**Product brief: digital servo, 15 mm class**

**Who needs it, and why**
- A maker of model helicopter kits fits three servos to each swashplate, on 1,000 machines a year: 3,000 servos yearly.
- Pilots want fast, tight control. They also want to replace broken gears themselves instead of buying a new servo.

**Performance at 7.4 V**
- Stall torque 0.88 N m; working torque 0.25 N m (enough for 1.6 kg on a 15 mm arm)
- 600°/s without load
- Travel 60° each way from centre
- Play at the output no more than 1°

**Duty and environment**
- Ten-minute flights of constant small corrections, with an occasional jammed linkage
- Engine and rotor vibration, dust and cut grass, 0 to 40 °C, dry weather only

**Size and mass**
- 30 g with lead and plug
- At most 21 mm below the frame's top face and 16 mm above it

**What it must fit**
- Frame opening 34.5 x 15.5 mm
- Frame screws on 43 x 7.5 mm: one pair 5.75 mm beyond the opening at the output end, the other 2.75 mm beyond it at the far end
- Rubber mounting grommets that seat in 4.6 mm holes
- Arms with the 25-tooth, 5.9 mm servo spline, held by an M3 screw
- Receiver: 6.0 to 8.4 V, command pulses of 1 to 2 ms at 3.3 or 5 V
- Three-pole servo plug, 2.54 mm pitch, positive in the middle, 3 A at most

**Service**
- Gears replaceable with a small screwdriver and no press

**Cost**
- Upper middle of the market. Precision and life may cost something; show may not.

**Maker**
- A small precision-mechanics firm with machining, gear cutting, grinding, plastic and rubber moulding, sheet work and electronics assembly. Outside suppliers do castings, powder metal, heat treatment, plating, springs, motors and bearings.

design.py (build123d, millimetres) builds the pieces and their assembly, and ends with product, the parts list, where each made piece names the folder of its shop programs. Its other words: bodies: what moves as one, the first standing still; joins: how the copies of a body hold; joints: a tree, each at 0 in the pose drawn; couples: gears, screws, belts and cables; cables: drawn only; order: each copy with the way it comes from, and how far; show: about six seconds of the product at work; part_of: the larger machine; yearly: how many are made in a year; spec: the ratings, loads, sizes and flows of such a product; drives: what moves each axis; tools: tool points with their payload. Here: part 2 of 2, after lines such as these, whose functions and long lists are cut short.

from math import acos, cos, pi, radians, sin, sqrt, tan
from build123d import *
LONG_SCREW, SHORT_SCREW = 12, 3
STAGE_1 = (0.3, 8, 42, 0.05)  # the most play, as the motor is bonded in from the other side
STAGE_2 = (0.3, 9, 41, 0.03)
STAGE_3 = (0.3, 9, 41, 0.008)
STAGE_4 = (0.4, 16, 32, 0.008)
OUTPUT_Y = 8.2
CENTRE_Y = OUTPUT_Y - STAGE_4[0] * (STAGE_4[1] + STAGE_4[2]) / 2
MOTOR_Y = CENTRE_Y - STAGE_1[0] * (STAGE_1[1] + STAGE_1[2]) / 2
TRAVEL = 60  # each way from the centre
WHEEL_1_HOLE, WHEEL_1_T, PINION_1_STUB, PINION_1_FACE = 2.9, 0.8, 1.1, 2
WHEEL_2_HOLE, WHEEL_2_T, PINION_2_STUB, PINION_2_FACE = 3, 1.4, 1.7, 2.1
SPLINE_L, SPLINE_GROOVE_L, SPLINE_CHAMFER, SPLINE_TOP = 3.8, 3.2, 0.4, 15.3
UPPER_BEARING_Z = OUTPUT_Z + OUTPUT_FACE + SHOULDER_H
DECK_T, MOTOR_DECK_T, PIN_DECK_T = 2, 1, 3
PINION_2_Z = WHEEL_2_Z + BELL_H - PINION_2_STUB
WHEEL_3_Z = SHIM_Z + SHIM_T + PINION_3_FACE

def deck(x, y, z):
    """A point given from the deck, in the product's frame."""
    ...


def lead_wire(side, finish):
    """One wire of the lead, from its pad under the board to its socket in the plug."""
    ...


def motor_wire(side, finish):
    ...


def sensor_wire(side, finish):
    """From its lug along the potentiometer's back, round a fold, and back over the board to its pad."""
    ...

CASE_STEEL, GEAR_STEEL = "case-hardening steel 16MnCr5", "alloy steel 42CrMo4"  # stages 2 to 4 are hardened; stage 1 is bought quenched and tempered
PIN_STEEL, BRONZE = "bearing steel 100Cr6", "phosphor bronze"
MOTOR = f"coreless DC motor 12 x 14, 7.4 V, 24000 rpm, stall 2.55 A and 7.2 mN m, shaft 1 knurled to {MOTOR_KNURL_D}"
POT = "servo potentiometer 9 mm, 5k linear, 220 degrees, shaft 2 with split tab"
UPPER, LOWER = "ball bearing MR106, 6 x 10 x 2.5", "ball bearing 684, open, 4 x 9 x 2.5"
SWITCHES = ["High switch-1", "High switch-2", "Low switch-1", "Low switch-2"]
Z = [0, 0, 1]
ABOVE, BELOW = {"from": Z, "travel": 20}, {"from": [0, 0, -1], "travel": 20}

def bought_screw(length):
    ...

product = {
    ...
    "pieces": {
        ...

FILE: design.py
        "Pinion 2": {"folder": "pinion_2", "material": CASE_STEEL, "finish": "steel"},
        "Pinion 3": {"folder": "pinion_3", "material": CASE_STEEL, "finish": "steel"},
        "Bush": {"folder": "bush", "material": BRONZE, "finish": "bronze"},
        "Journal bush": {"folder": "journal_bush", "material": BRONZE, "finish": "bronze"},
        "Motor pinion": {"folder": "motor_pinion", "material": GEAR_STEEL, "finish": "steel"},
        "Centre pin": {"folder": "centre_pin", "material": PIN_STEEL, "finish": "steel"},
        "Control board": {"folder": "control_board", "material": "FR4", "finish": "green"},
        "Thermal pad": {"folder": "thermal_pad", "material": "silicone", "finish": "#8fb4d0 rubber"},
        "Grommet": {"folder": "grommet", "material": "silicone", "finish": "black rubber"},
        "Cover screw": bought_screw(LONG_SCREW),
        "Short screw": bought_screw(SHORT_SCREW),
        "Shim": {"bought": "PTFE shim washer 2 x 4 x 0.2", "material": "PTFE", "finish": "white plastic"},
        "Motor stator": {"bought": MOTOR, "material": "steel", "finish": "nickel", "grams": 6.5},
        "Motor rotor": {"bought": MOTOR, "material": "copper", "finish": "copper", "grams": 1},
        "Potentiometer": {"bought": POT, "material": "PBT-GF30", "finish": "black plastic", "grams": 0.6},
        "Potentiometer shaft": {"bought": POT, "material": "brass", "finish": "brass", "grams": 0.4},
        "Upper bearing inner ring": {"bought": UPPER, "material": "bearing steel", "finish": "steel", "grams": 0.2},
        "Upper bearing outer ring": {"bought": UPPER, "material": "bearing steel", "finish": "steel", "grams": 0.4},
        "Lower bearing inner ring": {"bought": LOWER, "material": "bearing steel", "finish": "steel", "grams": 0.2},
        "Lower bearing outer ring": {"bought": LOWER, "material": "bearing steel", "finish": "steel", "grams": 0.47},
        "High switch": {"bought": "P-channel MOSFET CSD25302Q2, 20 V, 5 A, SON 2 x 2", "material": "epoxy", "finish": "black plastic", "grams": 0.01},
        "Low switch": {"bought": "N-channel MOSFET CSD16301Q2, 25 V, 5 A, SON 2 x 2", "material": "epoxy", "finish": "black plastic", "grams": 0.01},
        "Plug": {"bought": "JR servo plug, 3 sockets at 2.54 mm, 3 A", "material": "PA6", "finish": "black plastic", "grams": 0.45},
    },
    "bodies": {
        "case": ["Middle case-1"],
        "output": ["Output gear-1", "Upper bearing inner ring-1", "Lower bearing outer ring-1", "Potentiometer shaft-1"],
        "gear 3": ["Wheel 3-1", "Pinion 3-1", "Bush-1"],
        "gear 2": ["Wheel 2-1", "Pinion 2-1"],
        "gear 1": ["Wheel 1-1", "Pinion 1-1"],
        "rotor": ["Motor rotor-1", "Motor pinion-1"],
    },
    "joins": [
        *[[f"Pinion {k}-1", f"Wheel {k}-1", "press"] for k in (1, 2, 3)],
        ["Bush-1", "Pinion 3-1", "press"],
        ["Motor rotor-1", "Motor pinion-1", "press"],
        ["Journal bush-1", "Middle case-1", "press"],
        ["Journal bush-2", "Gear cover-1", "press"],
        ["Upper bearing outer ring-1", "Gear cover-1", "press"],
        ["Lower bearing outer ring-1", "Output gear-1", "press"],
        ["Motor stator-1", "Middle case-1", "glue"],
        *[[switch, "Control board-1", "solder"] for switch in SWITCHES],
        ["Label-1", "Gear cover-1", "glue"],
    ],
    "joints": [
        {"name": "output", "type": "hinge", "on": "case", "moves": "output", "at": deck(0, OUTPUT_Y, UPPER_BEARING_Z), "axis": Z, "range": [-TRAVEL, TRAVEL]},
        {"name": "gear 3", "type": "hinge", "on": "case", "moves": "gear 3", "at": deck(0, CENTRE_Y, WHEEL_3_Z), "axis": Z},
        {"name": "gear 2", "type": "hinge", "on": "case", "moves": "gear 2", "at": deck(0, MOTOR_Y, PINION_2_Z + PINION_2_STUB), "axis": Z},
        {"name": "gear 1", "type": "hinge", "on": "case", "moves": "gear 1", "at": deck(0, CENTRE_Y, PINION_1_STUB), "axis": Z},
        {"name": "rotor", "type": "hinge", "on": "case", "moves": "rotor", "at": deck(0, MOTOR_Y, -MOTOR_DECK_T), "axis": Z},
    ],
    "couples": [
        {"follows": "gear 3", "drive": "output", "ratio": -STAGE_4[2] / STAGE_4[1], "between": ["Pinion 3-1", "Output gear-1"]},
        {"follows": "gear 2", "drive": "gear 3", "ratio": -STAGE_3[2] / STAGE_3[1], "between": ["Pinion 2-1", "Wheel 3-1"]},
        {"follows": "gear 1", "drive": "gear 2", "ratio": -STAGE_2[2] / STAGE_2[1], "between": ["Pinion 1-1", "Wheel 2-1"]},
        {"follows": "rotor", "drive": "gear 1", "ratio": -STAGE_1[2] / STAGE_1[1], "between": ["Motor pinion-1", "Wheel 1-1"]},
    ],
    # 2.2 A x 2.82 mN m/A x 218 x 65% = 0.88 N m at stall, held by U1; 24000 rpm / 218 = 660 degrees a second, of which drag may take 60.
    # Lead, bridge and shunt add 0.15 ohms, so the motor could draw 2.4 A at 7.4 V
    "drives": [{"joint": "output", "by": ["Motor stator-1", "Motor rotor-1"], "rated": 0.25, "peak": 0.88, "speed": 600, "brake": False}],
    # The payload hangs on a 15 mm arm (0.24 N m); the arm is an accessory, so it is given at the spline
    "tools": [{"on": "Output gear-1", "at": deck(0, OUTPUT_Y, SPLINE_TOP), "payload_kg": 1.6}],
    # Rails: 7.4 V (6.0 to 8.4) from the receiver through plug and lead (26 AWG) to J1, 2 A at stall, feeds the bridge Q1 to Q4;
    #        3.3 V, 10 mA from the regulator U2 feeds the controller U1 and the potentiometer.
    # Motor: bridge Q1 to Q4 to J2, two wires (28 AWG) to its lugs; the bridge also brakes it. The four outputs of U1's timer D drive
    #        the gates with 2 us of dead time, and a low switch that is on holds its high switch off through R10 or R11.
    # Current: the shunt R12 feeds U1's comparator, which shuts all gates above 2.5 A (a reversal, a short), and its converter.
    # Potentiometer: three wires from J3; its wiper reaches U1's converter through 1k and 100 nF.
    # Command: the lead's orange wire to J1, through 2k2 to U1's timer B; pulses of 2.4 to 5 V. No stop button: cutting the supply stops the drive.
    # U1 is programmed through TP1: position loop at 1 kHz, current held to 2.2 A, and a cut-back to 0.65 A after 0.6 s of stall. The program is not listed here
    "cables": [
        lead_wire(-1, "brown plastic"), lead_wire(0, "red plastic"), lead_wire(1, "orange plastic"),
        motor_wire(-1, "red plastic"), motor_wire(1, "black plastic"),
        sensor_wire(-1, "black plastic"), sensor_wire(0, "white plastic"), sensor_wire(1, "red plastic"),
    ],
    # Teeth and pins are greased, the bushes are sized after pressing, the wires are soldered with the board outside the case,
    # and U1 is programmed and calibrated before the plate goes on; these steps are left out
    "order": [
        {"put": ["Middle case-1"]},
        {"put": ["Journal bush-1"], **ABOVE},
        {"group": "motor", "steps": [{"put": ["Motor stator-1", "Motor rotor-1"]}, {"put": ["Motor pinion-1"], **ABOVE}]},
        {"put": ["@motor"], **BELOW},
        {"put": ["Potentiometer-1", "Potentiometer shaft-1"], "from": [0, 0, -1], "travel": 25},
        {"put": ["Short screw-5", "Short screw-6"], **BELOW},
        {"group": "gear 1", "steps": [{"put": ["Wheel 1-1"]}, {"put": ["Pinion 1-1"], **ABOVE}]},
        {"put": ["@gear 1"], "path": [[0, 0.7, 0], [20, 0, 0]]},
        {"put": ["Centre pin-1"], **ABOVE},
        {"group": "gear 2", "steps": [{"put": ["Wheel 2-1"]}, {"put": ["Pinion 2-1"], **ABOVE}]},
        {"put": ["@gear 2"], **ABOVE},
        {"put": ["Shim-1"], **ABOVE},
        {"group": "output", "steps": [{"put": ["Output gear-1"]}, {"put": ["Lower bearing inner ring-1", "Lower bearing outer ring-1"], **BELOW}]},
        {"put": ["@output"], **ABOVE},
        {"group": "gear 3", "steps": [{"put": ["Wheel 3-1"]}, {"put": ["Pinion 3-1"], **BELOW}, {"put": ["Bush-1"], **BELOW}]},
        {"put": ["@gear 3"], **ABOVE},
        {"group": "cover", "steps": [{"put": ["Gear cover-1"]}, {"put": ["Journal bush-2"], **BELOW}, {"put": ["Upper bearing inner ring-1", "Upper bearing outer ring-1"], **BELOW}]},
        {"put": ["@cover"], **ABOVE},
        {"put": [f"Cover screw-{k}" for k in (1, 4, 2, 3)], **ABOVE},
        {"group": "board", "steps": [{"put": ["Control board-1"]}, {"put": SWITCHES, **BELOW}]},
        {"put": ["@board"], **BELOW},
        {"put": ["Grommet-1"], **BELOW},
        {"put": ["Plug-1"], **ABOVE},
        {"group": "plate", "steps": [{"put": ["Bottom plate-1"]}, {"put": ["Thermal pad-1"], **ABOVE}]},
        {"put": ["@plate"], **BELOW},
        {"put": [f"Short screw-{k}" for k in (1, 4, 2, 3)], **BELOW},
        {"put": ["Label-1"], **ABOVE},
    ],
    "show": [
        {"move": {"output": TRAVEL}, "seconds": 1.2},
        {"move": {"output": -TRAVEL}, "seconds": 2},
        {"move": {"output": TRAVEL / 2}, "seconds": 1.2},
        {"move": {"output": -TRAVEL / 2}, "seconds": 0.9},
        {"move": {"output": 0}, "seconds": 0.7},
    ],
    "spec": {"grams": 30, "volts": 7.4, "loads": [{"joint": "output", "newton_metres": 0.88}], "mates": [["Output gear-1", "M3"]]},
}
